Our supermarkets lend baskets to shoppers who buy too much to carry by hand and too little to need a trolley. We need a rolling shopping basket that is towed by a long handle and can also be carried.

1. Supply 50,000 a year.
2. Hold at least 40 litres to the rim and 30 kg of goods, towed or carried. Nothing may bend permanently at 1.5 times that load.
3. Weigh no more than 2.5 kg empty.
4. Take up no more than 680 x 430 mm of floor with the handles folded.
5. Nest, so that ten baskets stand no higher than 1.2 m.
6. When the shopper lets go of the towing handle, it stays up with its grip at least 600 mm above the floor.
7. Survive a brief downward push of 50 N on the raised grip.
8. Let one person carry it in one hand, hanging near level even when the goods lie 50 mm off centre lengthwise.
9. Turn on the spot in an aisle, yet follow the shopper in a straight line.
10. Need no more than 20 N to tow with 30 kg on level tile, and roll quietly.
11. Let staff see the contents from all sides. Nothing 15 mm thick or more may fall through.
12. Let water drain when it is hosed down.
13. Offer a plain area of 150 x 100 mm on each long side for a shop label.

**Design reasoning**

**Loads that set the sizes**

With 300 N of goods and 22 N of its own weight, the basket weighs 322 N. Three cases matter: carrying that weight, a 50 N push on the raised towing grip, and towing with one rear wheel taking the whole rear share, about 150 N.

**Four wheels, two of them fixed**

A two-wheeled basket that tilts to roll is simpler, but the shopper carries part of the load. With the goods 168 mm ahead of the axle and the grip of a rigid handle 680 mm ahead, the hand holds 322 x 168 / 680 = 80 N. So the basket stands on four wheels. Four swivelling wheels would let it drift sideways. Two fixed wheels at the rear keep it in line, and two castors at the front let it turn.

The rear wheels are 50 mm in diameter. The castors have 30 mm wheels and stand 42 mm high. Only the front floor rises over them, to 59 mm underneath; the rest, apart from the rear wheel wells, stays at 36 mm, which keeps about 1.6 litres that a fully raised floor would lose.

**A tub that nests without jamming**

The long walls lean 4 degrees and the ends 6 degrees. Ribs under the rim have their feet at 357 mm and land on the 425 mm collar of the basket below, so each basket adds 68 mm. Over that height the long wall moves in by 68 x tan 4° = 4.8 mm. Less the 2.5 mm wall, 2.3 mm stays clear. At 2 degrees the walls would wedge before the ribs landed.

The rim steps down from a collar to a ledge and then a skirt with a lip. The towing handle folds onto the ledge and the carry handles onto the lip, all below the collar's top and out of the next basket's way.

**A towing handle that stays up by its own weight**

A telescopic handle needs a housing on an end wall, and that housing would have to fit between nested tubs. A one-piece U that pivots needs none. It folds back round the rear of the collar, so its pivot decides its reach. Pivoted at the middle of the basket it would reach about 266 mm, and at 38 degrees its grip would be only 576 mm up. Pivoted 169 mm further forward it reaches 435 mm, and the grip rests at 680 mm.

Past upright, the arms fall onto two sloping shoulders and stop 38 degrees above level, so no latch is needed to keep the handle up. A notch through the rear collar and ledge lets fingers under the folded grip.

The arms touch the shoulders 31 mm from the pivot, so a 50 N push is levered up: 50 x 435 x cos 38° / 31 = 553 N, or about 275 N on each shoulder, with some 260 N pulling up and back at each peg. The arm is a channel 14 mm wide and 22 mm deep with 4 mm walls. At the shoulder it sees 20 N x 404 mm = 8 N·m, about 13 MPa, against a short-term yield of about 28 MPa for polypropylene (PP).

**Two carry handles that meet in one hand**

With a single bail, a full tub whose load lies 50 mm off centre would hang at about 18 degrees, because its centre is only some 140 mm below the pivots. Two handles pivoted 158 mm apart and held together hang the basket from the hand instead, about 340 mm above that centre, and the tilt falls to 8 degrees.

Each handle leans 17.7 degrees when they meet, so it carries 322 / 2 / cos 17.7° = 169 N with the goods centred. With them 50 mm off centre and the basket tilted 8 degrees, one handle takes 322 x sin 25.7° / sin 35.4°, about 240 N. A hurried shopper will grab one handle alone, which then takes all 322 N, or 483 N at 1.5 times the load.

That last case sizes the grip, an H section 30 mm wide and 15 mm deep. At 17.5 mm wide and 1.5 times the load, it would pass 30 MPa with the goods off centre and reach 42 MPa when lifted alone. Both are over yield, and a full basket could drop. At 30 mm the section modulus is about 1,580 mm³. As a simple beam under a hand 90 mm wide, the grip lifted alone then reaches 483 / 2 N x 163 mm / 1,580 mm³ = 25 MPa. The arms try to close and are held by pads on the skirt, which brings the estimate down to 22 MPa.

**Pivots in two kinds of space**

All six pegs are unsplit journals, 13.6 mm in 14 mm holes. Behind the skirt there are 23 mm of room, so each carry peg ends in two folding wings that spring out and catch about 1.3 mm a side. Behind the collar there are only 4.6 mm. There each pull peg has a groove and takes an E-clip from below.

**Materials and processes**

PP is light, tolerates washing and lets the snaps flex. At 50,000 a year, injection moulding forms the body's slots, rim and ribs in one piece. It asks for draft, an even wall and a rim open from below. Four side slides form the wall slots, and the two long ones also carry the pins for the pivot and axle holes.

Both kinds of handle are moulded lying flat, with their pegs on the parting. One carry handle serves both ends. The wheel cores are moulded in PP, and TPE-S tyres are moulded over them and fuse to them. The axles are cold-headed steel with a rolled groove and knurl, then zinc plated.

**Bought parts**

These are the two castors, rated at 20 kg each, their eight 3.9 x 16 mm tapping screws, and DIN 6799 clips: size 5 for the axles and size 9 for the pull pegs. At 1.5 times the rated load each castor sees about 125 N.

**Order of assembly**

1. Mould the tyres onto the cores.
2. Turn the body over. Hold each rear wheel in its well, press the axle in from outside and clip its inner end.
3. Screw each castor to its four blind bosses.
4. Stand the body up. Spread each carry handle and snap it into the skirt.
5. Spread the towing handle, let its pegs into the collar and push on the clips from below.

**Check against the brief**

The model doesn't yet have two changes called for below: the spring and catch on the towing handle, and drain holes in the carry handles.

1. Volume: met by design. Every made piece comes from a mould or a heading machine. One shift of 2,000 hours a year leaves 2.4 minutes a basket, and a PP body with 2.5 mm walls moulds in about one.
2. Capacity: met, about 46 litres. Load: to be tested. Under 1.5 times the load the carry grips are estimated at 12 MPa with the goods centred, and one grip at 17 MPa with them 50 mm off centre, against yield at about 28 MPa. Both handles must be used, yet a hurried shopper will grab one. Lifted by one handle alone, 30 kg brings the grip to about 15 MPa, and 1.5 times the load to 22 MPa. The lift by one handle is to be tested too, as the estimate leans on the pads. So is towing on one rear wheel: at 1.5 times the load, the outer cheek of its axle housing bears about 360 N on 3.5 x 5.9 mm, or 17 MPa.
3. Mass: met, 2.2 kg.
4. Floor space: met, 629 x 382 mm.
5. Stack: met, 425 + 9 x 68 = 1,037 mm.
6. Released grip: met, 680 mm.
7. Push of 50 N: to be tested with a full basket, missed with a light or empty one, which tips. The arms reach about 13 MPa, and the grip should dip some 60 mm and spring back. A lasting load, such as a bag hung on the grip, would make it creep down. With less than about 10 kg of goods the basket tips forward first, and when empty it tips at about 6.5 N. That comes of a long handle on a short base. Before release, the handle must get a spring that swings it 3 degrees or more back past upright when let go and a catch that holds it there, so that the grip rests above the wheelbase and not 362 mm ahead of where the castor wheels touch the floor. Just upright, it would still be 19 mm ahead. Whether both fit at the pivots is still to be checked.
8. One-handed carrying: met, 8 degrees of tilt. The towing handle must be folded back first, as it blocks the front carry handle when raised.
9. Turning: met, as both castors swivel fully and the basket turns about the middle of its rear axle line. The raised grip then sweeps a radius of about 0.7 m. Straight running is to be tested.
10. Towing force: to be tested. At an assumed rolling resistance of 5%, it is 322 x 0.05 = 16 N. Noise is to be tested. The small castors leave a point open: a sill of 3 mm or more must be taken at a run or lifted over. The buyer must be asked what sills the shops have; if any are that high, larger castors are needed.
11. View and retention: met. All four walls are slotted, and the slots are 10.5 mm wide or less.
12. Draining: missed at the carry handles, to be tested elsewhere. Folded, their grips hold water in the 6 mm deep grooves on top, so each pocket must get a drain hole through the web. The floor has 40 slots, but the raised front has them only along its rear edge and may hold a film of water. If it does, it needs slots between the castors.
13. Label: met. The plain panel is 166 mm wide and about 150 mm high.

design.py (build123d, millimetres) builds the pieces and their assembly, and ends with product, the parts list, where each made piece names the folder of its shop programs. Its other words: bodies: what moves as one, the first standing still; joins: how the copies of a body hold; joints: a tree, each at 0 in the pose drawn; after: joints that move first; holds_by: the pair that keeps a setting, or hand, or load; stops: copies that meet at the end of a range; rolls: how it runs on the floor; order: each copy with the way it comes from, and how far; show: about six seconds of the product at work; along: threaded on before the wire is fixed; carries: the load of its use; yearly: how many are made in a year; spec: the ratings, loads, sizes and flows of such a product.

FILE: design.py
"""Rolling shopping basket: a slotted, nesting tub on two wheels and two castors, with a pull handle and two carry handles."""
from math import acos, asin, atan, cos, degrees, radians, sin, tan

from build123d import *


# Body; +x is the front. An outline is (half length, half width, corner radius).
WALL, DRAFT, RIB_DRAFT = 2.5, 1, 0.6
TUB, COLLAR, SKIRT, LIP = (251, 155, 58), (257.5, 162, 65), (280.5, 178, 84), (290, 185, 91)
SIDE_TAPER, END_TAPER, END_BOW = 4, 6, 600
FLOOR_Z = 36  # above the ground
FLOOR_R, DECK_Z, RAMP_X, RAMP_R = 12, 59, (52, 130), 60
STEP, STEP_Z, PANEL_W, PANEL_Z, PANEL_R = 2, 211, 166, 158, 5
LIP_Z, LEDGE_Z, RIM_Z, LIP_CHAMFER, EDGE_R = 370, 398, 425, 0.8, 2
SHOULDER_SLOPE, SHOULDER_R, PAD_W, PAD_R = 47, 5, 27, 11
STOP_LEVER, CROWN_R = 31, 20  # each shoulder is crowned where the raised arm bears on it
NOTCH_W, NOTCH_Z, NOTCH_SLOPE, NOTCH_R, NOTCH_LEDGE_R = 180, 386, 40, (20, 40), 5

# Slots; a row is (height of its middle, slots from each end of a long wall).
SLOT_W, SLOT_L, SLOT_PITCH, SIDE_SLOTS, SLOT_BEVEL = 10.5, 53, 19, 18, 0.7
END_SLOTS = 9  # in each row of an end wall, square-edged
SLOT_ROWS = [(336, 9), (259.5, 3), (176, 4), (105, 8)]
FLAT_SLOT, FLAT_SLOT_PITCH, FLAT_SLOT_Z = (57, 8, 3), 105, 143
DRAIN, DRAINS, REAR_DRAINS = (30, 8), (6, 6), 4  # length and width, then counts

# Ribs
RIB, APRON_T, SPRUE_D = 1.3, 1.6, 4  # at their tips
RIM_RIBS_X, RIM_RIBS_Y, RIM_RIBS_Z = (0, 62, 96, 153, 202), (0, 56, 112), 378  # they flank the pivots and back the shoulders
GRID_X, GRID_Y, GRID_Z, GUSSET = 50, 30, 26, 22
NEST_X, NEST_Y, NEST_Z, APRON_INSET = 189, 160, 357, 12

# Handles; an outline of a U is (reach from the pivot, half width, corner radius).
PULL_X, PULL_Z, PULL_ANGLE = 169, 412.5, 38
PULL_IN, PULL_OUT, PULL_H, PULL_R, PULL_WALL = (428, 164, 67), (441.5, 178, 81), 22, 3.5, 4
PULL_POCKET, PULL_POCKETS, HANDLE_RIB = 28.5, 8, 2.4
ARM_POCKET, ARM_POCKETS = 37.5, 11
CARRY_X, CARRY_Z = 79, 385.5
REAR_SWING, FRONT_SWING = 165.5, 163.6  # swung right over, a grip lands on the bare collar, or on the folded pull handle
CARRY_IN, CARRY_OUT, CARRY_H, CARRY_R = (205.5, 180, 86), (235.5, 191, 111), 15, 2  # the grip is wide enough to lift a full basket alone
CARRY_EYE, CARRY_TAPER_L, CARRY_GROOVE_X, CARRY_POCKET, CARRY_POCKETS = 22, 135, 121, 22.5, 6
CARRY_WALL, CARRY_ARM_WALL, CARRY_WEB, CARRY_BLEND_R = 4.5, 4, 3, 600
CARRY_CORE_W = 3

# Pivot pegs
PEG_HOLE, PEG_PLAY, END_PLAY, PULL_PEG_L, CARRY_PEG_L = 14, 0.4, 0.5, 5.5, 4.8
PEG_WALL, PEG_END, PEG_HEAD, PEG_CHAMFER = 4, 2, 2, 0.8
PEG_CLIP = (9, 18.5, 1.1)  # groove, outside and thickness of the E-clip DIN 6799 size 9
WING_L, WING_T, WING_H, WING_GAP, WING_SPAN, WING_R, STEM, NOSE = 18, 2.2, 8, 1.2, 17, (8.7, 5.6), 3.5, 2

# Rear wheels
WHEEL_X = -168
WHEEL_Y, WHEEL_D, WHEEL_W, WELL_R, TREAD, TREAD_R = 109, 50, 18, 28, 4, 3
HUB_D, HUB_L, WEB, RIDGE, RIDGE_W, RIDGE_GAPS = 12.5, 24, 3, 1.5, 2, 8
BORE, BORE_DRAFT, AXLE_PLAY, AXLE_HEAD, AXLE_TIP, AXLE_CHAMFER = 6.2, 0.5, 0.2, (11, 2), 3, 0.5
AXLE_SEAT = 5.9  # both cheeks grip the axle's knurl, so that only the wheel turns
AXLE_CLIP = (5, 11, 0.7)  # E-clip DIN 6799 size 5
HOUSING_W, HOUSING_L, HOUSING_Z, CHEEK = 20, 28, 17, 3.5

# Front castors
CASTOR_X, CASTOR_Y, CASTOR_H, TRAIL = 162, 90, 42, 12  # in the corners of the apron
CASTOR_D, CASTOR_W, CASTOR_AXLE, LEG_W, RACE_D, RACE_H = 30, 13, 4, 16, 26, 4.5
PLATE, PLATE_T, PLATE_HOLES, PLATE_HOLE_D = (34, 40, 4), 1.5, (24, 30), 4.5  # the castor's top plate
SCREW_D, SCREW_L, SCREW_HEAD, PILOT_D, BOSS_D = 3.9, 16, (7.4, 3.2), 3, 8  # pan head, thread ISO 1478 ST3.9, and its boss


def slope(angle):
    return tan(radians(angle))


def both_sides(values):
    return sorted({s * v for v in values for s in SIDES})


def clip_groove(root, outside, thickness):
    """Diameter and width of a DIN 6799 groove, inside its tolerance also when plated."""
    return root - 0.05, thickness + 0.08


SIDES, FAR = (-1, 1), 400
ABOVE, BELOW = (Align.CENTER, Align.CENTER, Align.MIN), (Align.CENTER, Align.CENTER, Align.MAX)
PEG_D, AXLE_D, AXLE_Z = PEG_HOLE - PEG_PLAY, BORE - AXLE_PLAY, WHEEL_D / 2
CHEEK_Y, HEAD_Y = WHEEL_Y - HUB_L / 2 - END_PLAY, WHEEL_Y + HUB_L / 2 + END_PLAY / 2
CLIP_Y, PEG_CLIP_Y = CHEEK_Y - HOUSING_L - END_PLAY / 2 - AXLE_CLIP[2], PULL_IN[1] - PULL_PEG_L - PEG_CLIP[2]
GROOVE_D, GROOVE_W = clip_groove(*AXLE_CLIP)
AXLE_L = HEAD_Y - CLIP_Y + AXLE_TIP
SCREWS = [(CASTOR_X + i * PLATE_HOLES[0] / 2, s * CASTOR_Y + j * PLATE_HOLES[1] / 2) for s in SIDES for i in SIDES for j in SIDES]
PIVOTS = [(PULL_X, PULL_Z), (-CARRY_X, CARRY_Z), (CARRY_X, CARRY_Z)]
PULL_AT = Location((PULL_X, 0, PULL_Z), (0, -PULL_ANGLE, 0))
# Raised, the pull handle lies past centre on the crown of each shoulder.
CROWN = (PULL_AT * Pos(STOP_LEVER, 0, -PULL_H / 2 - CROWN_R)).position
# Folded, it rests on the ledge and the carry handles rest on the lip. Raised, those meet over the middle.
PULL_SWING = 180 - PULL_ANGLE + degrees(atan((PULL_Z - PULL_H / 2 - LEDGE_Z) / (PULL_OUT[0] - PULL_R)))
CARRY_DROOP = degrees(atan((CARRY_Z - CARRY_H / 2 - LIP_Z - WALL) / (LIP[0] - LIP_CHAMFER - CARRY_X)))
CARRY_MEET = 90 + CARRY_DROOP + degrees(asin((CARRY_X - CARRY_H / 2) / CARRY_OUT[0]))
CARRY_AT = [Location((s * CARRY_X, 0, CARRY_Z), (0, s * CARRY_DROOP, 90 - 90 * s)) for s in SIDES]


def outline(half_l, half_w, r, inset=0):
    """Straight sides, bowed ends and round corners."""
    half_l, half_w, r, bow = (size - inset for size in (half_l, half_w, r, END_BOW))
    x = half_l - bow * (1 - cos(asin(half_w / bow)))
    with BuildSketch() as plan:
        with BuildLine():
            for s in SIDES:
                Line((-x, s * half_w), (x, s * half_w))
                ThreePointArc((s * x, -half_w), (s * half_l, 0), (s * x, half_w))
        make_face()
        fillet(plan.vertices(), r)
    return plan.sketch


def tub_outline(z, inset):
    end, side = ((RIM_Z - z) * slope(taper) for taper in (END_TAPER, SIDE_TAPER))
    return outline(TUB[0] - end, TUB[1] - side, TUB[2] - side, inset)


def drafted(plan, z0, z1, angle):
    """A prism that narrows upward from its plan at z0."""
    with BuildPart() as prism:
        extrude(Pos(Z=z0) * plan, z1 - z0)
        draft(prism.faces().filter_by(Axis.Z, reverse=True), Plane.XY.offset(z0), angle)
    return prism.part


def ribs(z0, z1, xs, ys, tip=RIB):
    """Upright ribs across and along the basket, with their tips at z0."""
    root = tip / 2 + (z1 - z0) * slope(RIB_DRAFT)
    planes = [Plane.XZ.shift_origin((x, 0, 0)) for x in xs] + [Plane.YZ.shift_origin((0, y, 0)) for y in ys]
    with BuildPart() as grid:
        with BuildSketch(*planes):
            Polygon((-tip / 2, z0), (tip / 2, z0), (root, z1), (-root, z1), align=None)
        extrude(amount=FAR, both=True)
    return grid.part


def ramp(low, high):
    """The room under a floor that rises over the castors."""
    with BuildPart() as room:
        with BuildSketch(Plane.XZ) as side:
            Polygon((-FAR, 0), (FAR, 0), (FAR, high), (RAMP_X[1], high), (RAMP_X[0], low), (-FAR, low), align=None)
            fillet(side.vertices().sort_by(Axis.X)[2:4], RAMP_R)
        extrude(amount=FAR, both=True)
    return room.part


def wells(inset):
    """Arches for the rear wheels, open to the sides."""
    with BuildPart() as room:
        for s in SIDES:
            cheek = Plane((WHEEL_X, s * (CHEEK_Y + END_PLAY - inset), AXLE_Z), (0, -s * slope(DRAFT), -1), (0, s, -slope(DRAFT)))
            with BuildSketch(cheek):
                Circle(WELL_R + inset)
            extrude(amount=2 * WELL_R, dir=(0, s, 0))
    return room.part


def notch(inset):
    """Finger notch across the rear of the rim."""
    top, low = RIM_Z - inset, NOTCH_Z - inset
    wide = NOTCH_W / 2 + inset * slope(NOTCH_SLOPE / 2)
    narrow = wide - (top - low) / slope(NOTCH_SLOPE)
    with BuildPart() as room:
        with BuildSketch(Plane.YZ) as end:
            Polygon((-FAR, top), (-wide, top), (-narrow, low), (narrow, low), (wide, top), (FAR, top), (0, 2 * top), align=None)
            fillet(end.vertices().group_by(Axis.Y)[1].sort_by(Axis.X)[1:3], NOTCH_R[0] - inset)
            fillet(end.vertices().group_by(Axis.Y)[0], NOTCH_R[1] + inset)
        extrude(amount=-FAR)
    return room.part


def over_ledge(inset):
    """The room over the ledge, and over the shoulders that rise from it to the front rim."""
    top, ledge = RIM_Z - inset, LEDGE_Z - inset
    turn = degrees(acos((RIM_Z - SHOULDER_R - CROWN.Z) / (CROWN_R - SHOULDER_R)))
    with BuildPart() as room:
        with BuildSketch(Plane.XZ) as side:
            with BuildLine():
                crown = CenterArc((CROWN.X, CROWN.Z), CROWN_R - inset, 90 + SHOULDER_SLOPE, turn - SHOULDER_SLOPE)
                crest = JernArc(crown @ 1, crown % 1, SHOULDER_R - inset, -turn)
                foot = (crown @ 0).X - ((crown @ 0).Y - ledge) / slope(SHOULDER_SLOPE)
                Polyline(crown @ 0, (foot, ledge), (-FAR, ledge), (-FAR, 2 * top), (FAR, top), crest @ 1)
            make_face()
            fillet(side.vertices().sort_by(Axis.X)[2], EDGE_R + inset)
        extrude(amount=FAR, both=True)
    return room.part


def long_wall(side, z, inset):
    """The leaning plane of a long wall, with its origin at height z."""
    y = TUB[1] - inset - (RIM_Z - z) * slope(SIDE_TAPER)
    return Plane((0, side * y, z), (-side, 0, 0), (0, side, -slope(SIDE_TAPER)))


def bevelled(slot):
    """The room of a slot in a long wall: drafted for its slide, with a bevel round its outer edge."""
    with BuildPart() as room:
        extrude(slot, 2 * SLOT_BEVEL, taper=-45)
        extrude(slot, -WALL, taper=SIDE_TAPER + DRAFT)
    return Pos(Z=-SLOT_BEVEL) * room.part


def tub(inset, top):
    """The solid tub, or with an inset the room inside it."""
    step_z = STEP_Z + inset / 2
    levels = [(0, STEP), (step_z - STEP / 2, STEP), (step_z + STEP / 2, 0), (top, 0)]
    with BuildPart() as form:
        loft([Pos(Z=z) * tub_outline(z, inset + step) for z, step in levels], ruled=True)
        add(ramp(FLOOR_Z + inset, DECK_Z + inset), mode=Mode.SUBTRACT)
        floor_edges = form.edges().filter_by_position(Axis.Z, 0, DECK_Z + FLOOR_R)
        fillet(floor_edges.filter_by(Axis.Y, reverse=True), FLOOR_R - inset)
        half, low, high = (PANEL_W - inset) / 2, inset / 2, step_z + STEP - PANEL_Z
        for s in SIDES:  # label panels: the upper wall runs on below the step, which rounds into their sides
            with BuildSketch(long_wall(s, PANEL_Z, inset)) as panel:
                Polygon((-half, low), (half, low), (half, high), (1.5 * half, high), (0, 2 * high), (-1.5 * half, high), (-half, high), align=None)
                fillet(panel.vertices().filter_by_position(Axis.X, -half - 1, half + 1).sort_by(Axis.Y)[:4], PANEL_R)
            extrude(amount=-2 * STEP, taper=-45)
    return form.part


def rim(inset):
    """Skirt, ledge, shoulders and collar as one solid, or with an inset the hollow under them."""
    top, ledge = RIM_Z - inset, LEDGE_Z - inset
    with BuildPart() as form:
        for plan in (SKIRT, COLLAR):
            with BuildPart() as tier:
                add(drafted(outline(*plan, inset), LIP_Z, top, DRAFT))
                add(notch(inset), mode=Mode.SUBTRACT)
                if plan is SKIRT:
                    add(over_ledge(inset), mode=Mode.SUBTRACT)
                    fillet(tier.edges().filter_by(Axis.X).filter_by_position(Axis.Z, ledge - 0.1, ledge + 0.1).sort_by(Axis.Y)[1:3], NOTCH_LEDGE_R - inset)
                fillet(tier.edges().group_by(Axis.Z)[-1].sort_by(Axis.X)[-1], EDGE_R - inset / 2)
    return form.part


def rim_shell():
    """The rim with its lip, pivot pads and holes, hollow and ribbed from below."""
    pads = [(PULL_IN[1], LEDGE_Z - 1, RIM_Z)] + 2 * [(CARRY_IN[1], LIP_Z, LEDGE_Z)]
    nest_ribs = ribs(NEST_Z, RIM_Z, [-NEST_X, NEST_X], [])
    with BuildPart() as shell:
        extrude(Pos(Z=LIP_Z) * outline(*LIP), WALL)
        chamfer(shell.edges().group_by(Axis.Z)[-1], LIP_CHAMFER)
        for (x, _), (y, z0, z1) in zip(PIVOTS, pads):
            with BuildPart() as pad:
                with BuildSketch(Pos(x, 0, z0)):
                    Rectangle(PAD_W, 2 * (y - END_PLAY))
                extrude(amount=z1 - WALL - z0, taper=RIB_DRAFT)
                fillet(pad.edges().filter_by(Axis.Y).group_by(Axis.Z)[-1], PAD_R)
        add(rim(0))
        add(rim(WALL) - ribs(RIM_RIBS_Z, RIM_Z, both_sides(RIM_RIBS_X), both_sides(RIM_RIBS_Y)) - nest_ribs, mode=Mode.SUBTRACT)
        with BuildSketch(Plane.XZ), Locations(PIVOTS):
            Circle(PEG_HOLE / 2)
        extrude(amount=FAR, both=True, mode=Mode.SUBTRACT)
        with BuildPart():  # the feet of the nesting ribs land on the collar of the basket below
            with BuildSketch(Plane.YZ):
                y, z = SKIRT[1] - WALL / 2, LIP_Z + WALL
                Polygon((-NEST_Y, NEST_Z), (NEST_Y, NEST_Z), (y, z), (-y, z), align=None)
            extrude(amount=FAR, both=True)
            add(nest_ribs, mode=Mode.INTERSECT)
    return shell.part


def underside():
    """The apron under the floor, and all that stands inside it."""
    top = DECK_Z + WALL / 2
    housings = [(WHEEL_X, s * (CHEEK_Y - HOUSING_L / 2)) for s in SIDES]
    xs, ys = ([pitch * (i - cells / 2) for i in range(cells + 1)] for pitch, cells in zip((GRID_X, GRID_Y), DRAINS))
    (rear, front), boss_ys = (sorted(set(places)) for places in zip(*SCREWS))  # each castor boss stands on a crossing
    grid = ribs(GRID_Z, top, xs + [front], ys) + ribs(GRID_Z, top, [], boss_ys).moved(Pos(X=FAR + rear))
    with BuildPart() as base:
        add(drafted(tub_outline(FLOOR_Z, STEP + APRON_INSET), GRID_Z, top, -RIB_DRAFT))
        add(drafted(tub_outline(FLOOR_Z, STEP + APRON_INSET + APRON_T), GRID_Z, top, RIB_DRAFT) - grid, mode=Mode.SUBTRACT)
        add(ramp(GRID_Z, CASTOR_H), mode=Mode.SUBTRACT)
        for d, z, taper, mode in ((BOSS_D, top, -RIB_DRAFT, Mode.ADD), (PILOT_D, DECK_Z, RIB_DRAFT, Mode.SUBTRACT)):  # castor bosses
            with BuildSketch(Plane.XY.offset(CASTOR_H)), Locations(SCREWS):
                Circle(d / 2)
            extrude(amount=z - CASTOR_H, taper=taper, mode=mode)
        with BuildSketch(Plane.XY.offset(HOUSING_Z)):  # sprue stub and axle housings
            Circle(SPRUE_D / 2)
            with Locations(housings):
                RectangleRounded(HOUSING_W, HOUSING_L, CHEEK)
        extrude(amount=FLOOR_Z + WALL / 2 - HOUSING_Z, taper=-RIB_DRAFT)
        with BuildPart():  # gussets brace the stub
            add(ribs(HOUSING_Z, top, [0], [0], APRON_T))
            with Locations((0, 0, HOUSING_Z)):
                Cone(SPRUE_D, GUSSET, FLOOR_Z + WALL / 2 - HOUSING_Z, align=ABOVE, mode=Mode.INTERSECT)
        with BuildSketch(Plane.XY.offset(HOUSING_Z)), Locations(housings):
            RectangleRounded(HOUSING_W - 2 * APRON_T, HOUSING_L - 2 * CHEEK, CHEEK / 2)
        extrude(amount=FLOOR_Z - HOUSING_Z, taper=RIB_DRAFT, mode=Mode.SUBTRACT)
        with Locations([(x, y, AXLE_Z) for x, y in housings]):
            Cylinder(AXLE_SEAT / 2, HOUSING_L + 1, rotation=(90, 0, 0), mode=Mode.SUBTRACT)
    return base.part


def side_slots():
    """All the slots of both long walls."""
    with BuildSketch() as upright:
        SlotOverall(SLOT_L, SLOT_W, rotation=90)
    with BuildSketch() as flat:
        RectangleRounded(*FLAT_SLOT)
    with BuildPart() as slots:
        for z, count in SLOT_ROWS:
            with Locations(long_wall(1, z, STEP if z < STEP_Z else 0)), GridLocations((SIDE_SLOTS - count) * SLOT_PITCH, 0, 2, 1), GridLocations(SLOT_PITCH, 0, count, 1):
                add(bevelled(upright.sketch))
        with Locations(long_wall(1, FLAT_SLOT_Z, STEP)), GridLocations(FLAT_SLOT_PITCH, 0, 2, 1):
            add(bevelled(flat.sketch))
        mirror(about=Plane.XZ)
    return slots.part


def make_body():
    with BuildPart() as body:
        add(tub(0, RIM_Z - WALL / 2) - notch(WALL / 2))
        add(underside())
        add(wells(0), mode=Mode.SUBTRACT)
        add(rim_shell())
        add(tub(WALL, RIM_Z + WALL) - wells(WALL), mode=Mode.SUBTRACT)
        fillet(body.edges().group_by(Axis.Z)[-1].sort_by_distance((TUB[0], 0, RIM_Z))[0], EDGE_R)
        add(side_slots(), mode=Mode.SUBTRACT)
        with BuildSketch(Plane.YZ):  # end walls
            with Locations([(0, z) for z, _ in SLOT_ROWS]), GridLocations(SLOT_PITCH, 0, END_SLOTS, 1):
                SlotOverall(SLOT_L, SLOT_W, rotation=90)
        extrude(amount=FAR, both=True, mode=Mode.SUBTRACT)
        with BuildSketch():  # floor, with a last row between the rear wheels
            with GridLocations(GRID_X, GRID_Y, *DRAINS):
                SlotOverall(*DRAIN)
            with Locations((WHEEL_X, 0)), GridLocations(0, GRID_Y, 1, REAR_DRAINS):
                SlotOverall(*DRAIN)
        extrude(amount=STEP_Z, mode=Mode.SUBTRACT)
    return body.part


def u_outline(reach, half_w, r, inset, start):
    """What a U encloses, from x = start to its grip."""
    with BuildSketch() as plan:
        add(outline(reach, half_w, r, inset))
        split(bisect_by=Plane.YZ.offset(start))
    return plan.sketch


def handle(inner, outer, side_view, edge_r, peg_l):
    """A solid U about the pivot axis Y, with a stiff, unsplit peg on each arm that turns in the rim."""
    start = side_view.bounding_box().min.X - 1
    r, root = PEG_D / 2, inner[1]
    with BuildPart() as u:
        add(drafted(u_outline(*outer, 0, start) - u_outline(*inner, 0, start), 0, PULL_H, DRAFT))
        extrude(side_view, FAR, both=True, mode=Mode.INTERSECT)
        fillet(u.edges().filter_by_position(Axis.Y, -1, 1).group_by(Axis.Z)[-1], edge_r)
        mirror(about=Plane.XY)
        with BuildPart():  # pegs with flared roots
            with Locations(Plane.XZ.offset(-root)):
                Cone(r + 2 * PEG_PLAY, r, 2 * PEG_PLAY)
                Cylinder(r, peg_l, align=ABOVE)
            mirror(about=Plane.XZ)
        with BuildSketch(Plane.XY.offset(r - PEG_WALL)):  # each is cored from the side that bears no load
            with GridLocations(0, 2 * root - peg_l + PEG_END + PEG_PLAY, 1, 2):
                RectangleRounded(2 * (r - PEG_WALL), peg_l - PEG_END + PEG_PLAY, PEG_WALL / 4)
        extrude(amount=-PULL_H, taper=-RIB_DRAFT, mode=Mode.SUBTRACT)
    return u.part


def pockets(inner, outer, floor, wall, arm_wall, start, stations):
    """The groove of a U, open to +z, less a cross rib at each distance from the middle of the grip."""
    thinner = wall - arm_wall
    middle = Wire(u_outline(*[(a + b) / 2 for a, b in zip(inner, outer)], 0, start).edges().sort_by(Axis.X)[1:])
    spots = [0.5 + s / middle.length for s in both_sides(stations)]
    with BuildSketch() as groove:
        add(u_outline(outer[0], outer[1] + thinner, outer[2], wall, start))
        add(u_outline(inner[0], inner[1] - thinner, inner[2], -wall, start), mode=Mode.SUBTRACT)
    with BuildPart() as room:
        add(drafted(groove.sketch, floor, PULL_H, -RIB_DRAFT))
        with BuildSketch(*[Plane(middle @ t, middle % t, (0, 0, 1)).offset(floor) for t in spots]):
            Rectangle(HANDLE_RIB, PULL_H)
        extrude(amount=2 * PULL_H, taper=RIB_DRAFT, mode=Mode.SUBTRACT)
    return room.part

def make_pull_handle():
    stations = [PULL_POCKET * i for i in range(PULL_POCKETS // 2 + 1)]
    stations += [stations[-1] + ARM_POCKET * (i + 1) for i in range(ARM_POCKETS)]
    r, (groove_d, groove_w) = PULL_H / 2 - PULL_WALL, clip_groove(*PEG_CLIP)
    with BuildSketch(Plane.XZ) as side:
        SlotCenterPoint((FAR, 0), (0, 0), PULL_H)
    with BuildPart() as pull:
        add(handle(PULL_IN, PULL_OUT, side.sketch, PULL_R, PULL_PEG_L))
        add(pockets(PULL_IN, PULL_OUT, -r, PULL_WALL, PULL_WALL, PULL_WALL / 2, stations), mode=Mode.SUBTRACT)
        with BuildPart(mode=Mode.SUBTRACT) as cores:  # a full wall backs each peg, and the eye behind it is cored from below
            with BuildSketch(Pos(-r, PULL_IN[1] + PULL_WALL, r)):
                Rectangle(r - PULL_WALL / 2, PULL_OUT[1] - PULL_IN[1] - 2 * PULL_WALL, align=Align.MIN)
            extrude(amount=-PULL_H, taper=-RIB_DRAFT)
            fillet(cores.edges().group_by(Axis.Z)[-1].sort_by(Axis.X)[0], PULL_WALL)
            mirror(about=Plane.XZ)
        with BuildPart() as heads:  # an E-clip under each head keeps the arm on
            with Locations(Plane.XZ.offset(PULL_PEG_L - PULL_IN[1] + groove_w)):
                Cylinder(groove_d / 2, groove_w, align=BELOW)
                Cylinder(PEG_D / 2, PEG_HEAD, align=ABOVE)
            chamfer(heads.edges().sort_by(Axis.Y)[0], PEG_CHAMFER)
            mirror(about=Plane.XZ)
    return pull.part

def arrow_head():
    """The snap on the end of a carry peg, along +y: two wings fold to pass the hole and spring out behind the skirt."""
    spread, fold, root = WING_SPAN / 2, STEM / 2 + WING_GAP, WING_GAP + WING_L
    with BuildSketch() as plan:
        Polygon((0, -PEG_END / 2), (STEM / 2, -PEG_END / 2), (STEM / 2, root), (fold, root), (spread - WING_T, WING_GAP), (spread, WING_GAP),
                (fold + WING_T, root), (fold, root + NOSE), (0, root + NOSE), align=None)
        fillet(plan.vertices().group_by(Axis.Y)[2], WING_GAP / 2)
        mirror(about=Plane.YZ)
    with BuildPart() as snap:
        add(drafted(plan.sketch, 0, WING_H / 2, RIB_DRAFT))
        mirror(about=Plane.XY)
        with Locations(Plane.ZX.offset(-PEG_END)):  # the wings are rounded to suit the hole
            Cone(*WING_R, PEG_END + root + 2 * NOSE, align=ABOVE, mode=Mode.INTERSECT)
    return snap.part


def make_carry_handle():
    stations = [CARRY_POCKET * i for i in range(CARRY_POCKETS // 2 + 1)]
    lean = degrees(asin((CARRY_EYE - CARRY_H) / 2 / CARRY_TAPER_L))
    with BuildSketch(Plane.XZ) as side:  # upper half of an arm, which tapers from its eye
        with BuildLine():
            eye = CenterArc((0, 0), CARRY_EYE / 2, 90 - lean, 90 + lean)
            arm = PolarLine(eye @ 0, ((eye @ 0).Y - CARRY_H / 2) / sin(radians(lean)), -lean)
            Polyline(arm @ 1, (FAR, CARRY_H / 2), (FAR, 0), eye @ 1)
        make_face()
        fillet(side.vertices().sort_by(Axis.X)[2], CARRY_BLEND_R)
    with BuildPart() as carry:
        add(handle(CARRY_IN, CARRY_OUT, side.sketch, CARRY_R, CARRY_PEG_L))
        with BuildPart(mode=Mode.SUBTRACT):  # grooved alike from both sides, the grip doesn't twist under load
            add(pockets(CARRY_IN, CARRY_OUT, CARRY_WEB / 2, CARRY_WALL, CARRY_ARM_WALL, CARRY_GROOVE_X, stations))
            mirror(about=Plane.XY)
        with BuildPart(mode=Mode.SUBTRACT) as cores:  # the arms are cored out from below
            r = CARRY_EYE / 2 - CARRY_ARM_WALL
            with BuildSketch(Plane.YZ.offset(-r)), Locations(((CARRY_IN[1] + CARRY_OUT[1]) / 2, r)):
                Trapezoid(CARRY_CORE_W, CARRY_EYE, 90 - RIB_DRAFT, align=(Align.CENTER, Align.MAX))
            extrude(amount=r + CARRY_GROOVE_X - HANDLE_RIB, dir=(1, 0, -slope(lean)))
            draft(cores.faces().filter_by(Axis.X), Plane.XY, DRAFT)
            fillet(cores.edges().sort_by(Axis.Z)[-1], r)
            mirror(about=Plane.XZ)
        add([Location((0, s * (CARRY_IN[1] - CARRY_PEG_L), 0), (0, 0, 90 + 90 * s)) * arrow_head() for s in SIDES])
    return carry.part


def wheel_bore():
    """One unbroken taper, wider inboard: under load the axle lies along the whole hub."""
    with BuildPart() as bore:
        Cone(BORE / 2, BORE / 2 + HUB_L * slope(BORE_DRAFT), HUB_L)
    return bore.part


def make_wheel_core():
    r, lean = WHEEL_D / 2 - TREAD, HUB_L / 2 * slope(DRAFT)
    with BuildPart() as core:
        with BuildSketch(Plane.XZ):  # half of ridge, rim, web and hub
            Polygon((0, 0), (r + RIDGE, 0), (r + RIDGE, RIDGE_W / 2), (r, RIDGE_W / 2), (r - lean, WHEEL_W / 2), (r - WEB + lean, WHEEL_W / 2), (r - WEB, WEB / 2),
                    (HUB_D / 2, WEB / 2), (HUB_D / 2 - lean, HUB_L / 2), (0, HUB_L / 2), align=None)
        revolve(axis=Axis.Z)
        fillet(core.faces().filter_by(Axis.Z).sort_by(Axis.Z)[2].edges(), WEB / 3)
        with PolarLocations(r + 2 * RIDGE, RIDGE_GAPS, start_angle=180 / RIDGE_GAPS):  # gaps in the ridge key the tyre
            Cylinder(1.8 * RIDGE, RIDGE_W, mode=Mode.SUBTRACT)
        mirror(about=Plane.XY)
        add(wheel_bore(), mode=Mode.SUBTRACT)
    return core.part


def tread(d, width, hole):
    with BuildPart() as ring:
        Cylinder(d / 2, width)
        fillet(ring.edges().filter_by(GeomType.CIRCLE), TREAD_R)
        Hole(hole / 2)
    return ring.part


def make_tyre():
    with BuildPart() as tyre:
        add(tread(WHEEL_D, WHEEL_W, WHEEL_D - 2 * TREAD - WEB))
        add(make_wheel_core(), mode=Mode.SUBTRACT)
    return tyre.part


def make_axle():
    with BuildPart() as axle:
        Cylinder(AXLE_HEAD[0] / 2, AXLE_HEAD[1], align=ABOVE)
        Cylinder(AXLE_D / 2, AXLE_L, align=BELOW)
        rings = axle.edges().filter_by(GeomType.CIRCLE).sort_by(Axis.Z)
        chamfer([rings[0], rings[-1]], AXLE_CHAMFER)
        with BuildSketch(Plane.XY.offset(AXLE_TIP - AXLE_L)):
            Circle(AXLE_D)
            Circle(GROOVE_D / 2, mode=Mode.SUBTRACT)
        extrude(amount=GROOVE_W, mode=Mode.SUBTRACT)
    return axle.part


def e_clip(root, outside, thickness):
    with BuildPart() as clip:
        with BuildSketch():  # its three lugs are drawn as one arc
            Circle(outside / 2)
            Circle(root / 2, mode=Mode.SUBTRACT)
            Rectangle(outside, 0.8 * root, align=(Align.MIN, Align.CENTER), mode=Mode.SUBTRACT)
        extrude(amount=thickness)
    return clip.part


def make_axle_clip():
    return e_clip(*AXLE_CLIP)


def make_pivot_clip():
    return e_clip(*PEG_CLIP)


def make_castor_plate():
    with BuildPart() as plate:
        with BuildSketch():
            RectangleRounded(*PLATE)
            with GridLocations(*PLATE_HOLES, 2, 2):
                Circle(PLATE_HOLE_D / 2, mode=Mode.SUBTRACT)
        extrude(amount=-PLATE_T)
        Cylinder(RACE_D / 2, RACE_H, align=BELOW)  # kingpin and ball rows
    return plate.part


def make_castor_fork():
    top, axle_z, eye = -RACE_H - END_PLAY / 2, CASTOR_D / 2 - CASTOR_H, CASTOR_AXLE + 1
    with BuildPart() as fork:  # the pressed fork and its riveted axle as one solid
        with BuildSketch(Plane.XZ.offset(CASTOR_W / 2 + END_PLAY)) as leg:
            Polygon((LEG_W / 2, top), (-LEG_W / 2, top), (-TRAIL - LEG_W / 2, axle_z - eye), (CASTOR_AXLE - TRAIL, axle_z - eye), align=None)
            fillet(leg.vertices().group_by(Axis.Y)[0], CASTOR_AXLE)
        extrude(amount=PLATE_T)
        mirror(about=Plane.XZ)
        with Locations((0, 0, top)):
            Cylinder(RACE_D / 2, RACE_H, align=BELOW)
        with Locations((-TRAIL, 0, axle_z)):
            Cylinder(CASTOR_AXLE / 2, CASTOR_W + 4 * PLATE_T, rotation=(90, 0, 0))
    return fork.part


def make_castor_wheel():
    return tread(CASTOR_D, CASTOR_W, CASTOR_AXLE + AXLE_PLAY)


def make_castor_screw():
    r, (head_d, head_h) = SCREW_D / 2, SCREW_HEAD
    with BuildPart() as screw:
        with BuildSketch(Plane.XZ) as half:
            Polygon((0, -SCREW_L), (r / 5, -SCREW_L), (r, 0.8 * SCREW_D - SCREW_L), (r, 0), (head_d / 2, 0), (head_d / 2, head_h), (0, head_h), align=None)
            fillet(half.vertices().group_by(Axis.Y)[-1].sort_by(Axis.X)[-1], head_h / 2)
        revolve(axis=Axis.Z)
        with Locations((0, 0, head_h)), PolarLocations(0, 2, angular_range=180):  # cross recess
            Box(SCREW_D, SCREW_D / 4, SCREW_D, mode=Mode.SUBTRACT)
    return screw.part


if __name__ == "__main__":
    body, pull, carry, pivot_clip = make_body(), make_pull_handle(), make_carry_handle(), make_pivot_clip()
    core, tyre, axle, clip = make_wheel_core(), make_tyre(), make_axle(), make_axle_clip()
    plate, fork, wheel, screw = make_castor_plate(), make_castor_fork(), make_castor_wheel(), make_castor_screw()
    assembly = Compound(children=[
        Location((0, 0, 0)) * body,  # Body-1
        PULL_AT * pull,  # Pull handle-1
        *[PULL_AT * Location((0, s * PEG_CLIP_Y, 0), (-90 * s, 0, s * (PULL_ANGLE - 90))) * pivot_clip for s in SIDES],  # Pivot clip
        *[place * carry for place in CARRY_AT],  # Carry handle
        *[Location((WHEEL_X, s * WHEEL_Y, AXLE_Z), (90 * s, 0, 0)) * core for s in SIDES],  # Wheel core
        *[Location((WHEEL_X, s * WHEEL_Y, AXLE_Z), (90 * s, 0, 0)) * tyre for s in SIDES],  # Tyre
        *[Location((WHEEL_X, s * HEAD_Y, AXLE_Z), (-90 * s, 0, 0)) * axle for s in SIDES],  # Axle
        *[Location((WHEEL_X, s * CLIP_Y, AXLE_Z), (-90 * s, 0, -90 * s)) * clip for s in SIDES],  # Axle clip
        *[Location((CASTOR_X, s * CASTOR_Y, CASTOR_H)) * plate for s in SIDES],  # Castor plate
        *[Location((CASTOR_X, s * CASTOR_Y, CASTOR_H)) * fork for s in SIDES],  # Castor fork
        *[Location((CASTOR_X - TRAIL, s * CASTOR_Y, CASTOR_D / 2), (90, 0, 0)) * wheel for s in SIDES],  # Castor wheel
        *[Location((x, y, CASTOR_H - PLATE_T), (180, 0, 0)) * screw for x, y in SCREWS],  # Castor screw
    ])

RATED_N, EMPTY_N, PRESS_N, BLACK = 300, 22, 50, "#161616 plastic"
CARRY_N = round((RATED_N + EMPTY_N) / 2 / sin(radians(CARRY_MEET - CARRY_DROOP)))
CASTOR = f"swivel plate castor, {CASTOR_D} mm PU wheel, {CASTOR_H} high, holes {PLATE_HOLES[1]} x {PLATE_HOLES[0]}, 20 kg"
PAIR = list(zip((1, 2), ("right", "left"), SIDES))
product = {
    "name": "Rolling shopping basket",
    "yearly": 50000,
    "pieces": {
        "Body": {"folder": "body", "material": "PP", "finish": "#3c4144 plastic"},
        "Pull handle": {"folder": "pull_handle", "material": "PP", "finish": BLACK},
        "Carry handle": {"folder": "carry_handle", "material": "PP", "finish": BLACK},
        "Wheel core": {"folder": "wheel_core", "material": "PP", "finish": BLACK},
        "Tyre": {"folder": "tyre", "material": "TPE", "finish": "black rubber"},  # TPE-S, which fuses to the PP core
        "Axle": {"folder": "axle", "material": "cold-heading steel C10C", "finish": "zinc steel"},
        "Axle clip": {"bought": f"DIN6799 {AXLE_CLIP[0]}"},
        "Pivot clip": {"bought": f"DIN6799 {PEG_CLIP[0]}"},
        "Castor plate": {"bought": CASTOR, "material": "steel DC01", "finish": "zinc steel", "grams": 20},
        "Castor fork": {"bought": CASTOR, "material": "steel DC01", "finish": "zinc steel", "grams": 20},
        "Castor wheel": {"bought": CASTOR, "material": "PP", "finish": BLACK, "grams": 9},  # a PU tread on a PP core
        "Castor screw": {"bought": f"TAPPING {SCREW_D}x{SCREW_L}"},
    },
    "bodies": {
        "basket": ["Body-1"], "pull handle": ["Pull handle-1", "Pivot clip-1", "Pivot clip-2"], "rear handle": ["Carry handle-1"], "front handle": ["Carry handle-2"],
        **{f"{side} wheel": [f"Wheel core-{n}", f"Tyre-{n}"] for n, side, _ in PAIR},
        **{f"{side} fork": [f"Castor fork-{n}"] for n, side, _ in PAIR},
        **{f"{side} castor wheel": [f"Castor wheel-{n}"] for n, side, _ in PAIR},
    },
    "joins": [
        *[[f"Tyre-{n}", f"Wheel core-{n}", "overmould"] for n in (1, 2)],
        *[[f"Axle-{n}", "Body-1", "press"] for n in (1, 2)],
        # The carry pegs snap in and then turn in their holes: the snaps only keep the hinges together
        *[[f"Carry handle-{n}", "Body-1", "snap"] for n in (1, 2)],
    ],
    "joints": [
        {"name": "pull", "type": "hinge", "on": "basket", "moves": "pull handle", "at": [PULL_X, 0, PULL_Z], "axis": [0, -1, 0],
         "range": [0, PULL_SWING], "holds_by": "hand"},
        {"name": "rear carry", "type": "hinge", "on": "basket", "moves": "rear handle", "at": [-CARRY_X, 0, CARRY_Z], "axis": [0, 1, 0],
         "range": [0, REAR_SWING], "holds_by": "hand"},
        {"name": "front carry", "type": "hinge", "on": "basket", "moves": "front handle", "at": [CARRY_X, 0, CARRY_Z], "axis": [0, -1, 0],
         "range": [0, FRONT_SWING], "holds_by": "hand", "after": {"pull": PULL_SWING}},
        *[joint for _, side, s in PAIR for joint in (
            {"name": f"{side} wheel", "type": "hinge", "on": "basket", "moves": f"{side} wheel", "at": [WHEEL_X, s * WHEEL_Y, AXLE_Z], "axis": [0, 1, 0]},
            {"name": f"{side} swivel", "type": "hinge", "on": "basket", "moves": f"{side} fork", "at": [CASTOR_X, s * CASTOR_Y, CASTOR_H - RACE_H], "axis": [0, 0, 1]},
            {"name": f"{side} castor wheel", "type": "hinge", "on": f"{side} fork", "moves": f"{side} castor wheel",
             "at": [CASTOR_X - TRAIL, s * CASTOR_Y, CASTOR_D / 2], "axis": [0, 1, 0]})],
    ],
    "stops": [
        {"joint": "pull", "at": 0, "between": ["Pull handle-1", "Body-1"]},
        {"joint": "pull", "at": PULL_SWING, "between": ["Pull handle-1", "Body-1"]},
        {"joint": "rear carry", "at": 0, "between": ["Carry handle-1", "Body-1"]},
        {"joint": "rear carry", "at": REAR_SWING, "between": ["Carry handle-1", "Body-1"]},
        {"joint": "front carry", "at": 0, "between": ["Carry handle-2", "Body-1"]},
        {"joint": "front carry", "at": FRONT_SWING, "between": ["Carry handle-2", "Pull handle-1"]},
    ],
    "rolls": {"along": [1, 0, 0], "wheels": [pair for n, side, _ in PAIR for pair in ([f"{side} wheel", f"Tyre-{n}"], [f"{side} castor wheel", f"Castor wheel-{n}"])]},
    "order": [
        {"put": ["Body-1"]},
        *[step for n, side, s in PAIR for step in (
            {"group": f"{side} wheel", "steps": [{"put": [f"Wheel core-{n}"]}, {"put": [f"Tyre-{n}"], "from": [0, s, 0], "travel": 30}]},
            {"put": [f"@{side} wheel"], "from": [0, s, 0], "travel": 60},
            {"put": [f"Axle-{n}"], "from": [0, s, 0], "travel": 90},
            {"put": [f"Axle clip-{n}"], "from": [0, 0, -1], "travel": 20},
            {"put": [f"Castor plate-{n}", f"Castor fork-{n}", f"Castor wheel-{n}"], "from": [0, 0, -1], "travel": 40})],
        {"put": [f"Castor screw-{n + 1}" for n in range(len(SCREWS))], "from": [0, 0, -1], "travel": 60},
        # Each U comes this way sprung open, and its pegs are then pressed home along y
        {"put": ["Carry handle-1"], "from": [-1, 0, 0], "travel": 240},
        {"put": ["Carry handle-2"], "from": [1, 0, 0], "travel": 240},
        {"put": ["Pull handle-1"], "from": [0, 0, 1], "travel": 40},
        {"put": ["Pivot clip-1", "Pivot clip-2"], "from": [0, 0, -1], "travel": 70},
    ],
    "show": [
        {"move": {"pull": 10, "roll": 300}, "seconds": 1.6},
        {"move": {"right swivel": 180, "left swivel": 180}, "seconds": 0.4},
        {"move": {"roll": 0}, "seconds": 1},
        {"move": {"pull": PULL_SWING}, "seconds": 1.2},
        {"move": {"rear carry": CARRY_MEET, "front carry": CARRY_MEET}, "seconds": 1.2},
        {"move": {"rear carry": 0, "front carry": 0}, "seconds": 0.8},
        {"move": {"pull": 0}, "seconds": 1},
    ],
    "carries": [{"on": ["Body-1"], "newtons": RATED_N, "at": [0, 0, FLOOR_Z + WALL]}],  # the goods lie on the floor of the tub
    "spec": {"grams": 2200, "loads": [
        {"on": "Pull handle-1", "newtons": PRESS_N, "way": [0, 0, -1], "at": (PULL_AT * Pos(X=PULL_IN[0])).position},
        {"on": "Carry handle-1", "newtons": CARRY_N, "way": [-1, 0, -slope(CARRY_DROOP)], "at": (CARRY_AT[0] * Pos(X=CARRY_IN[0])).position},
    ]},
}
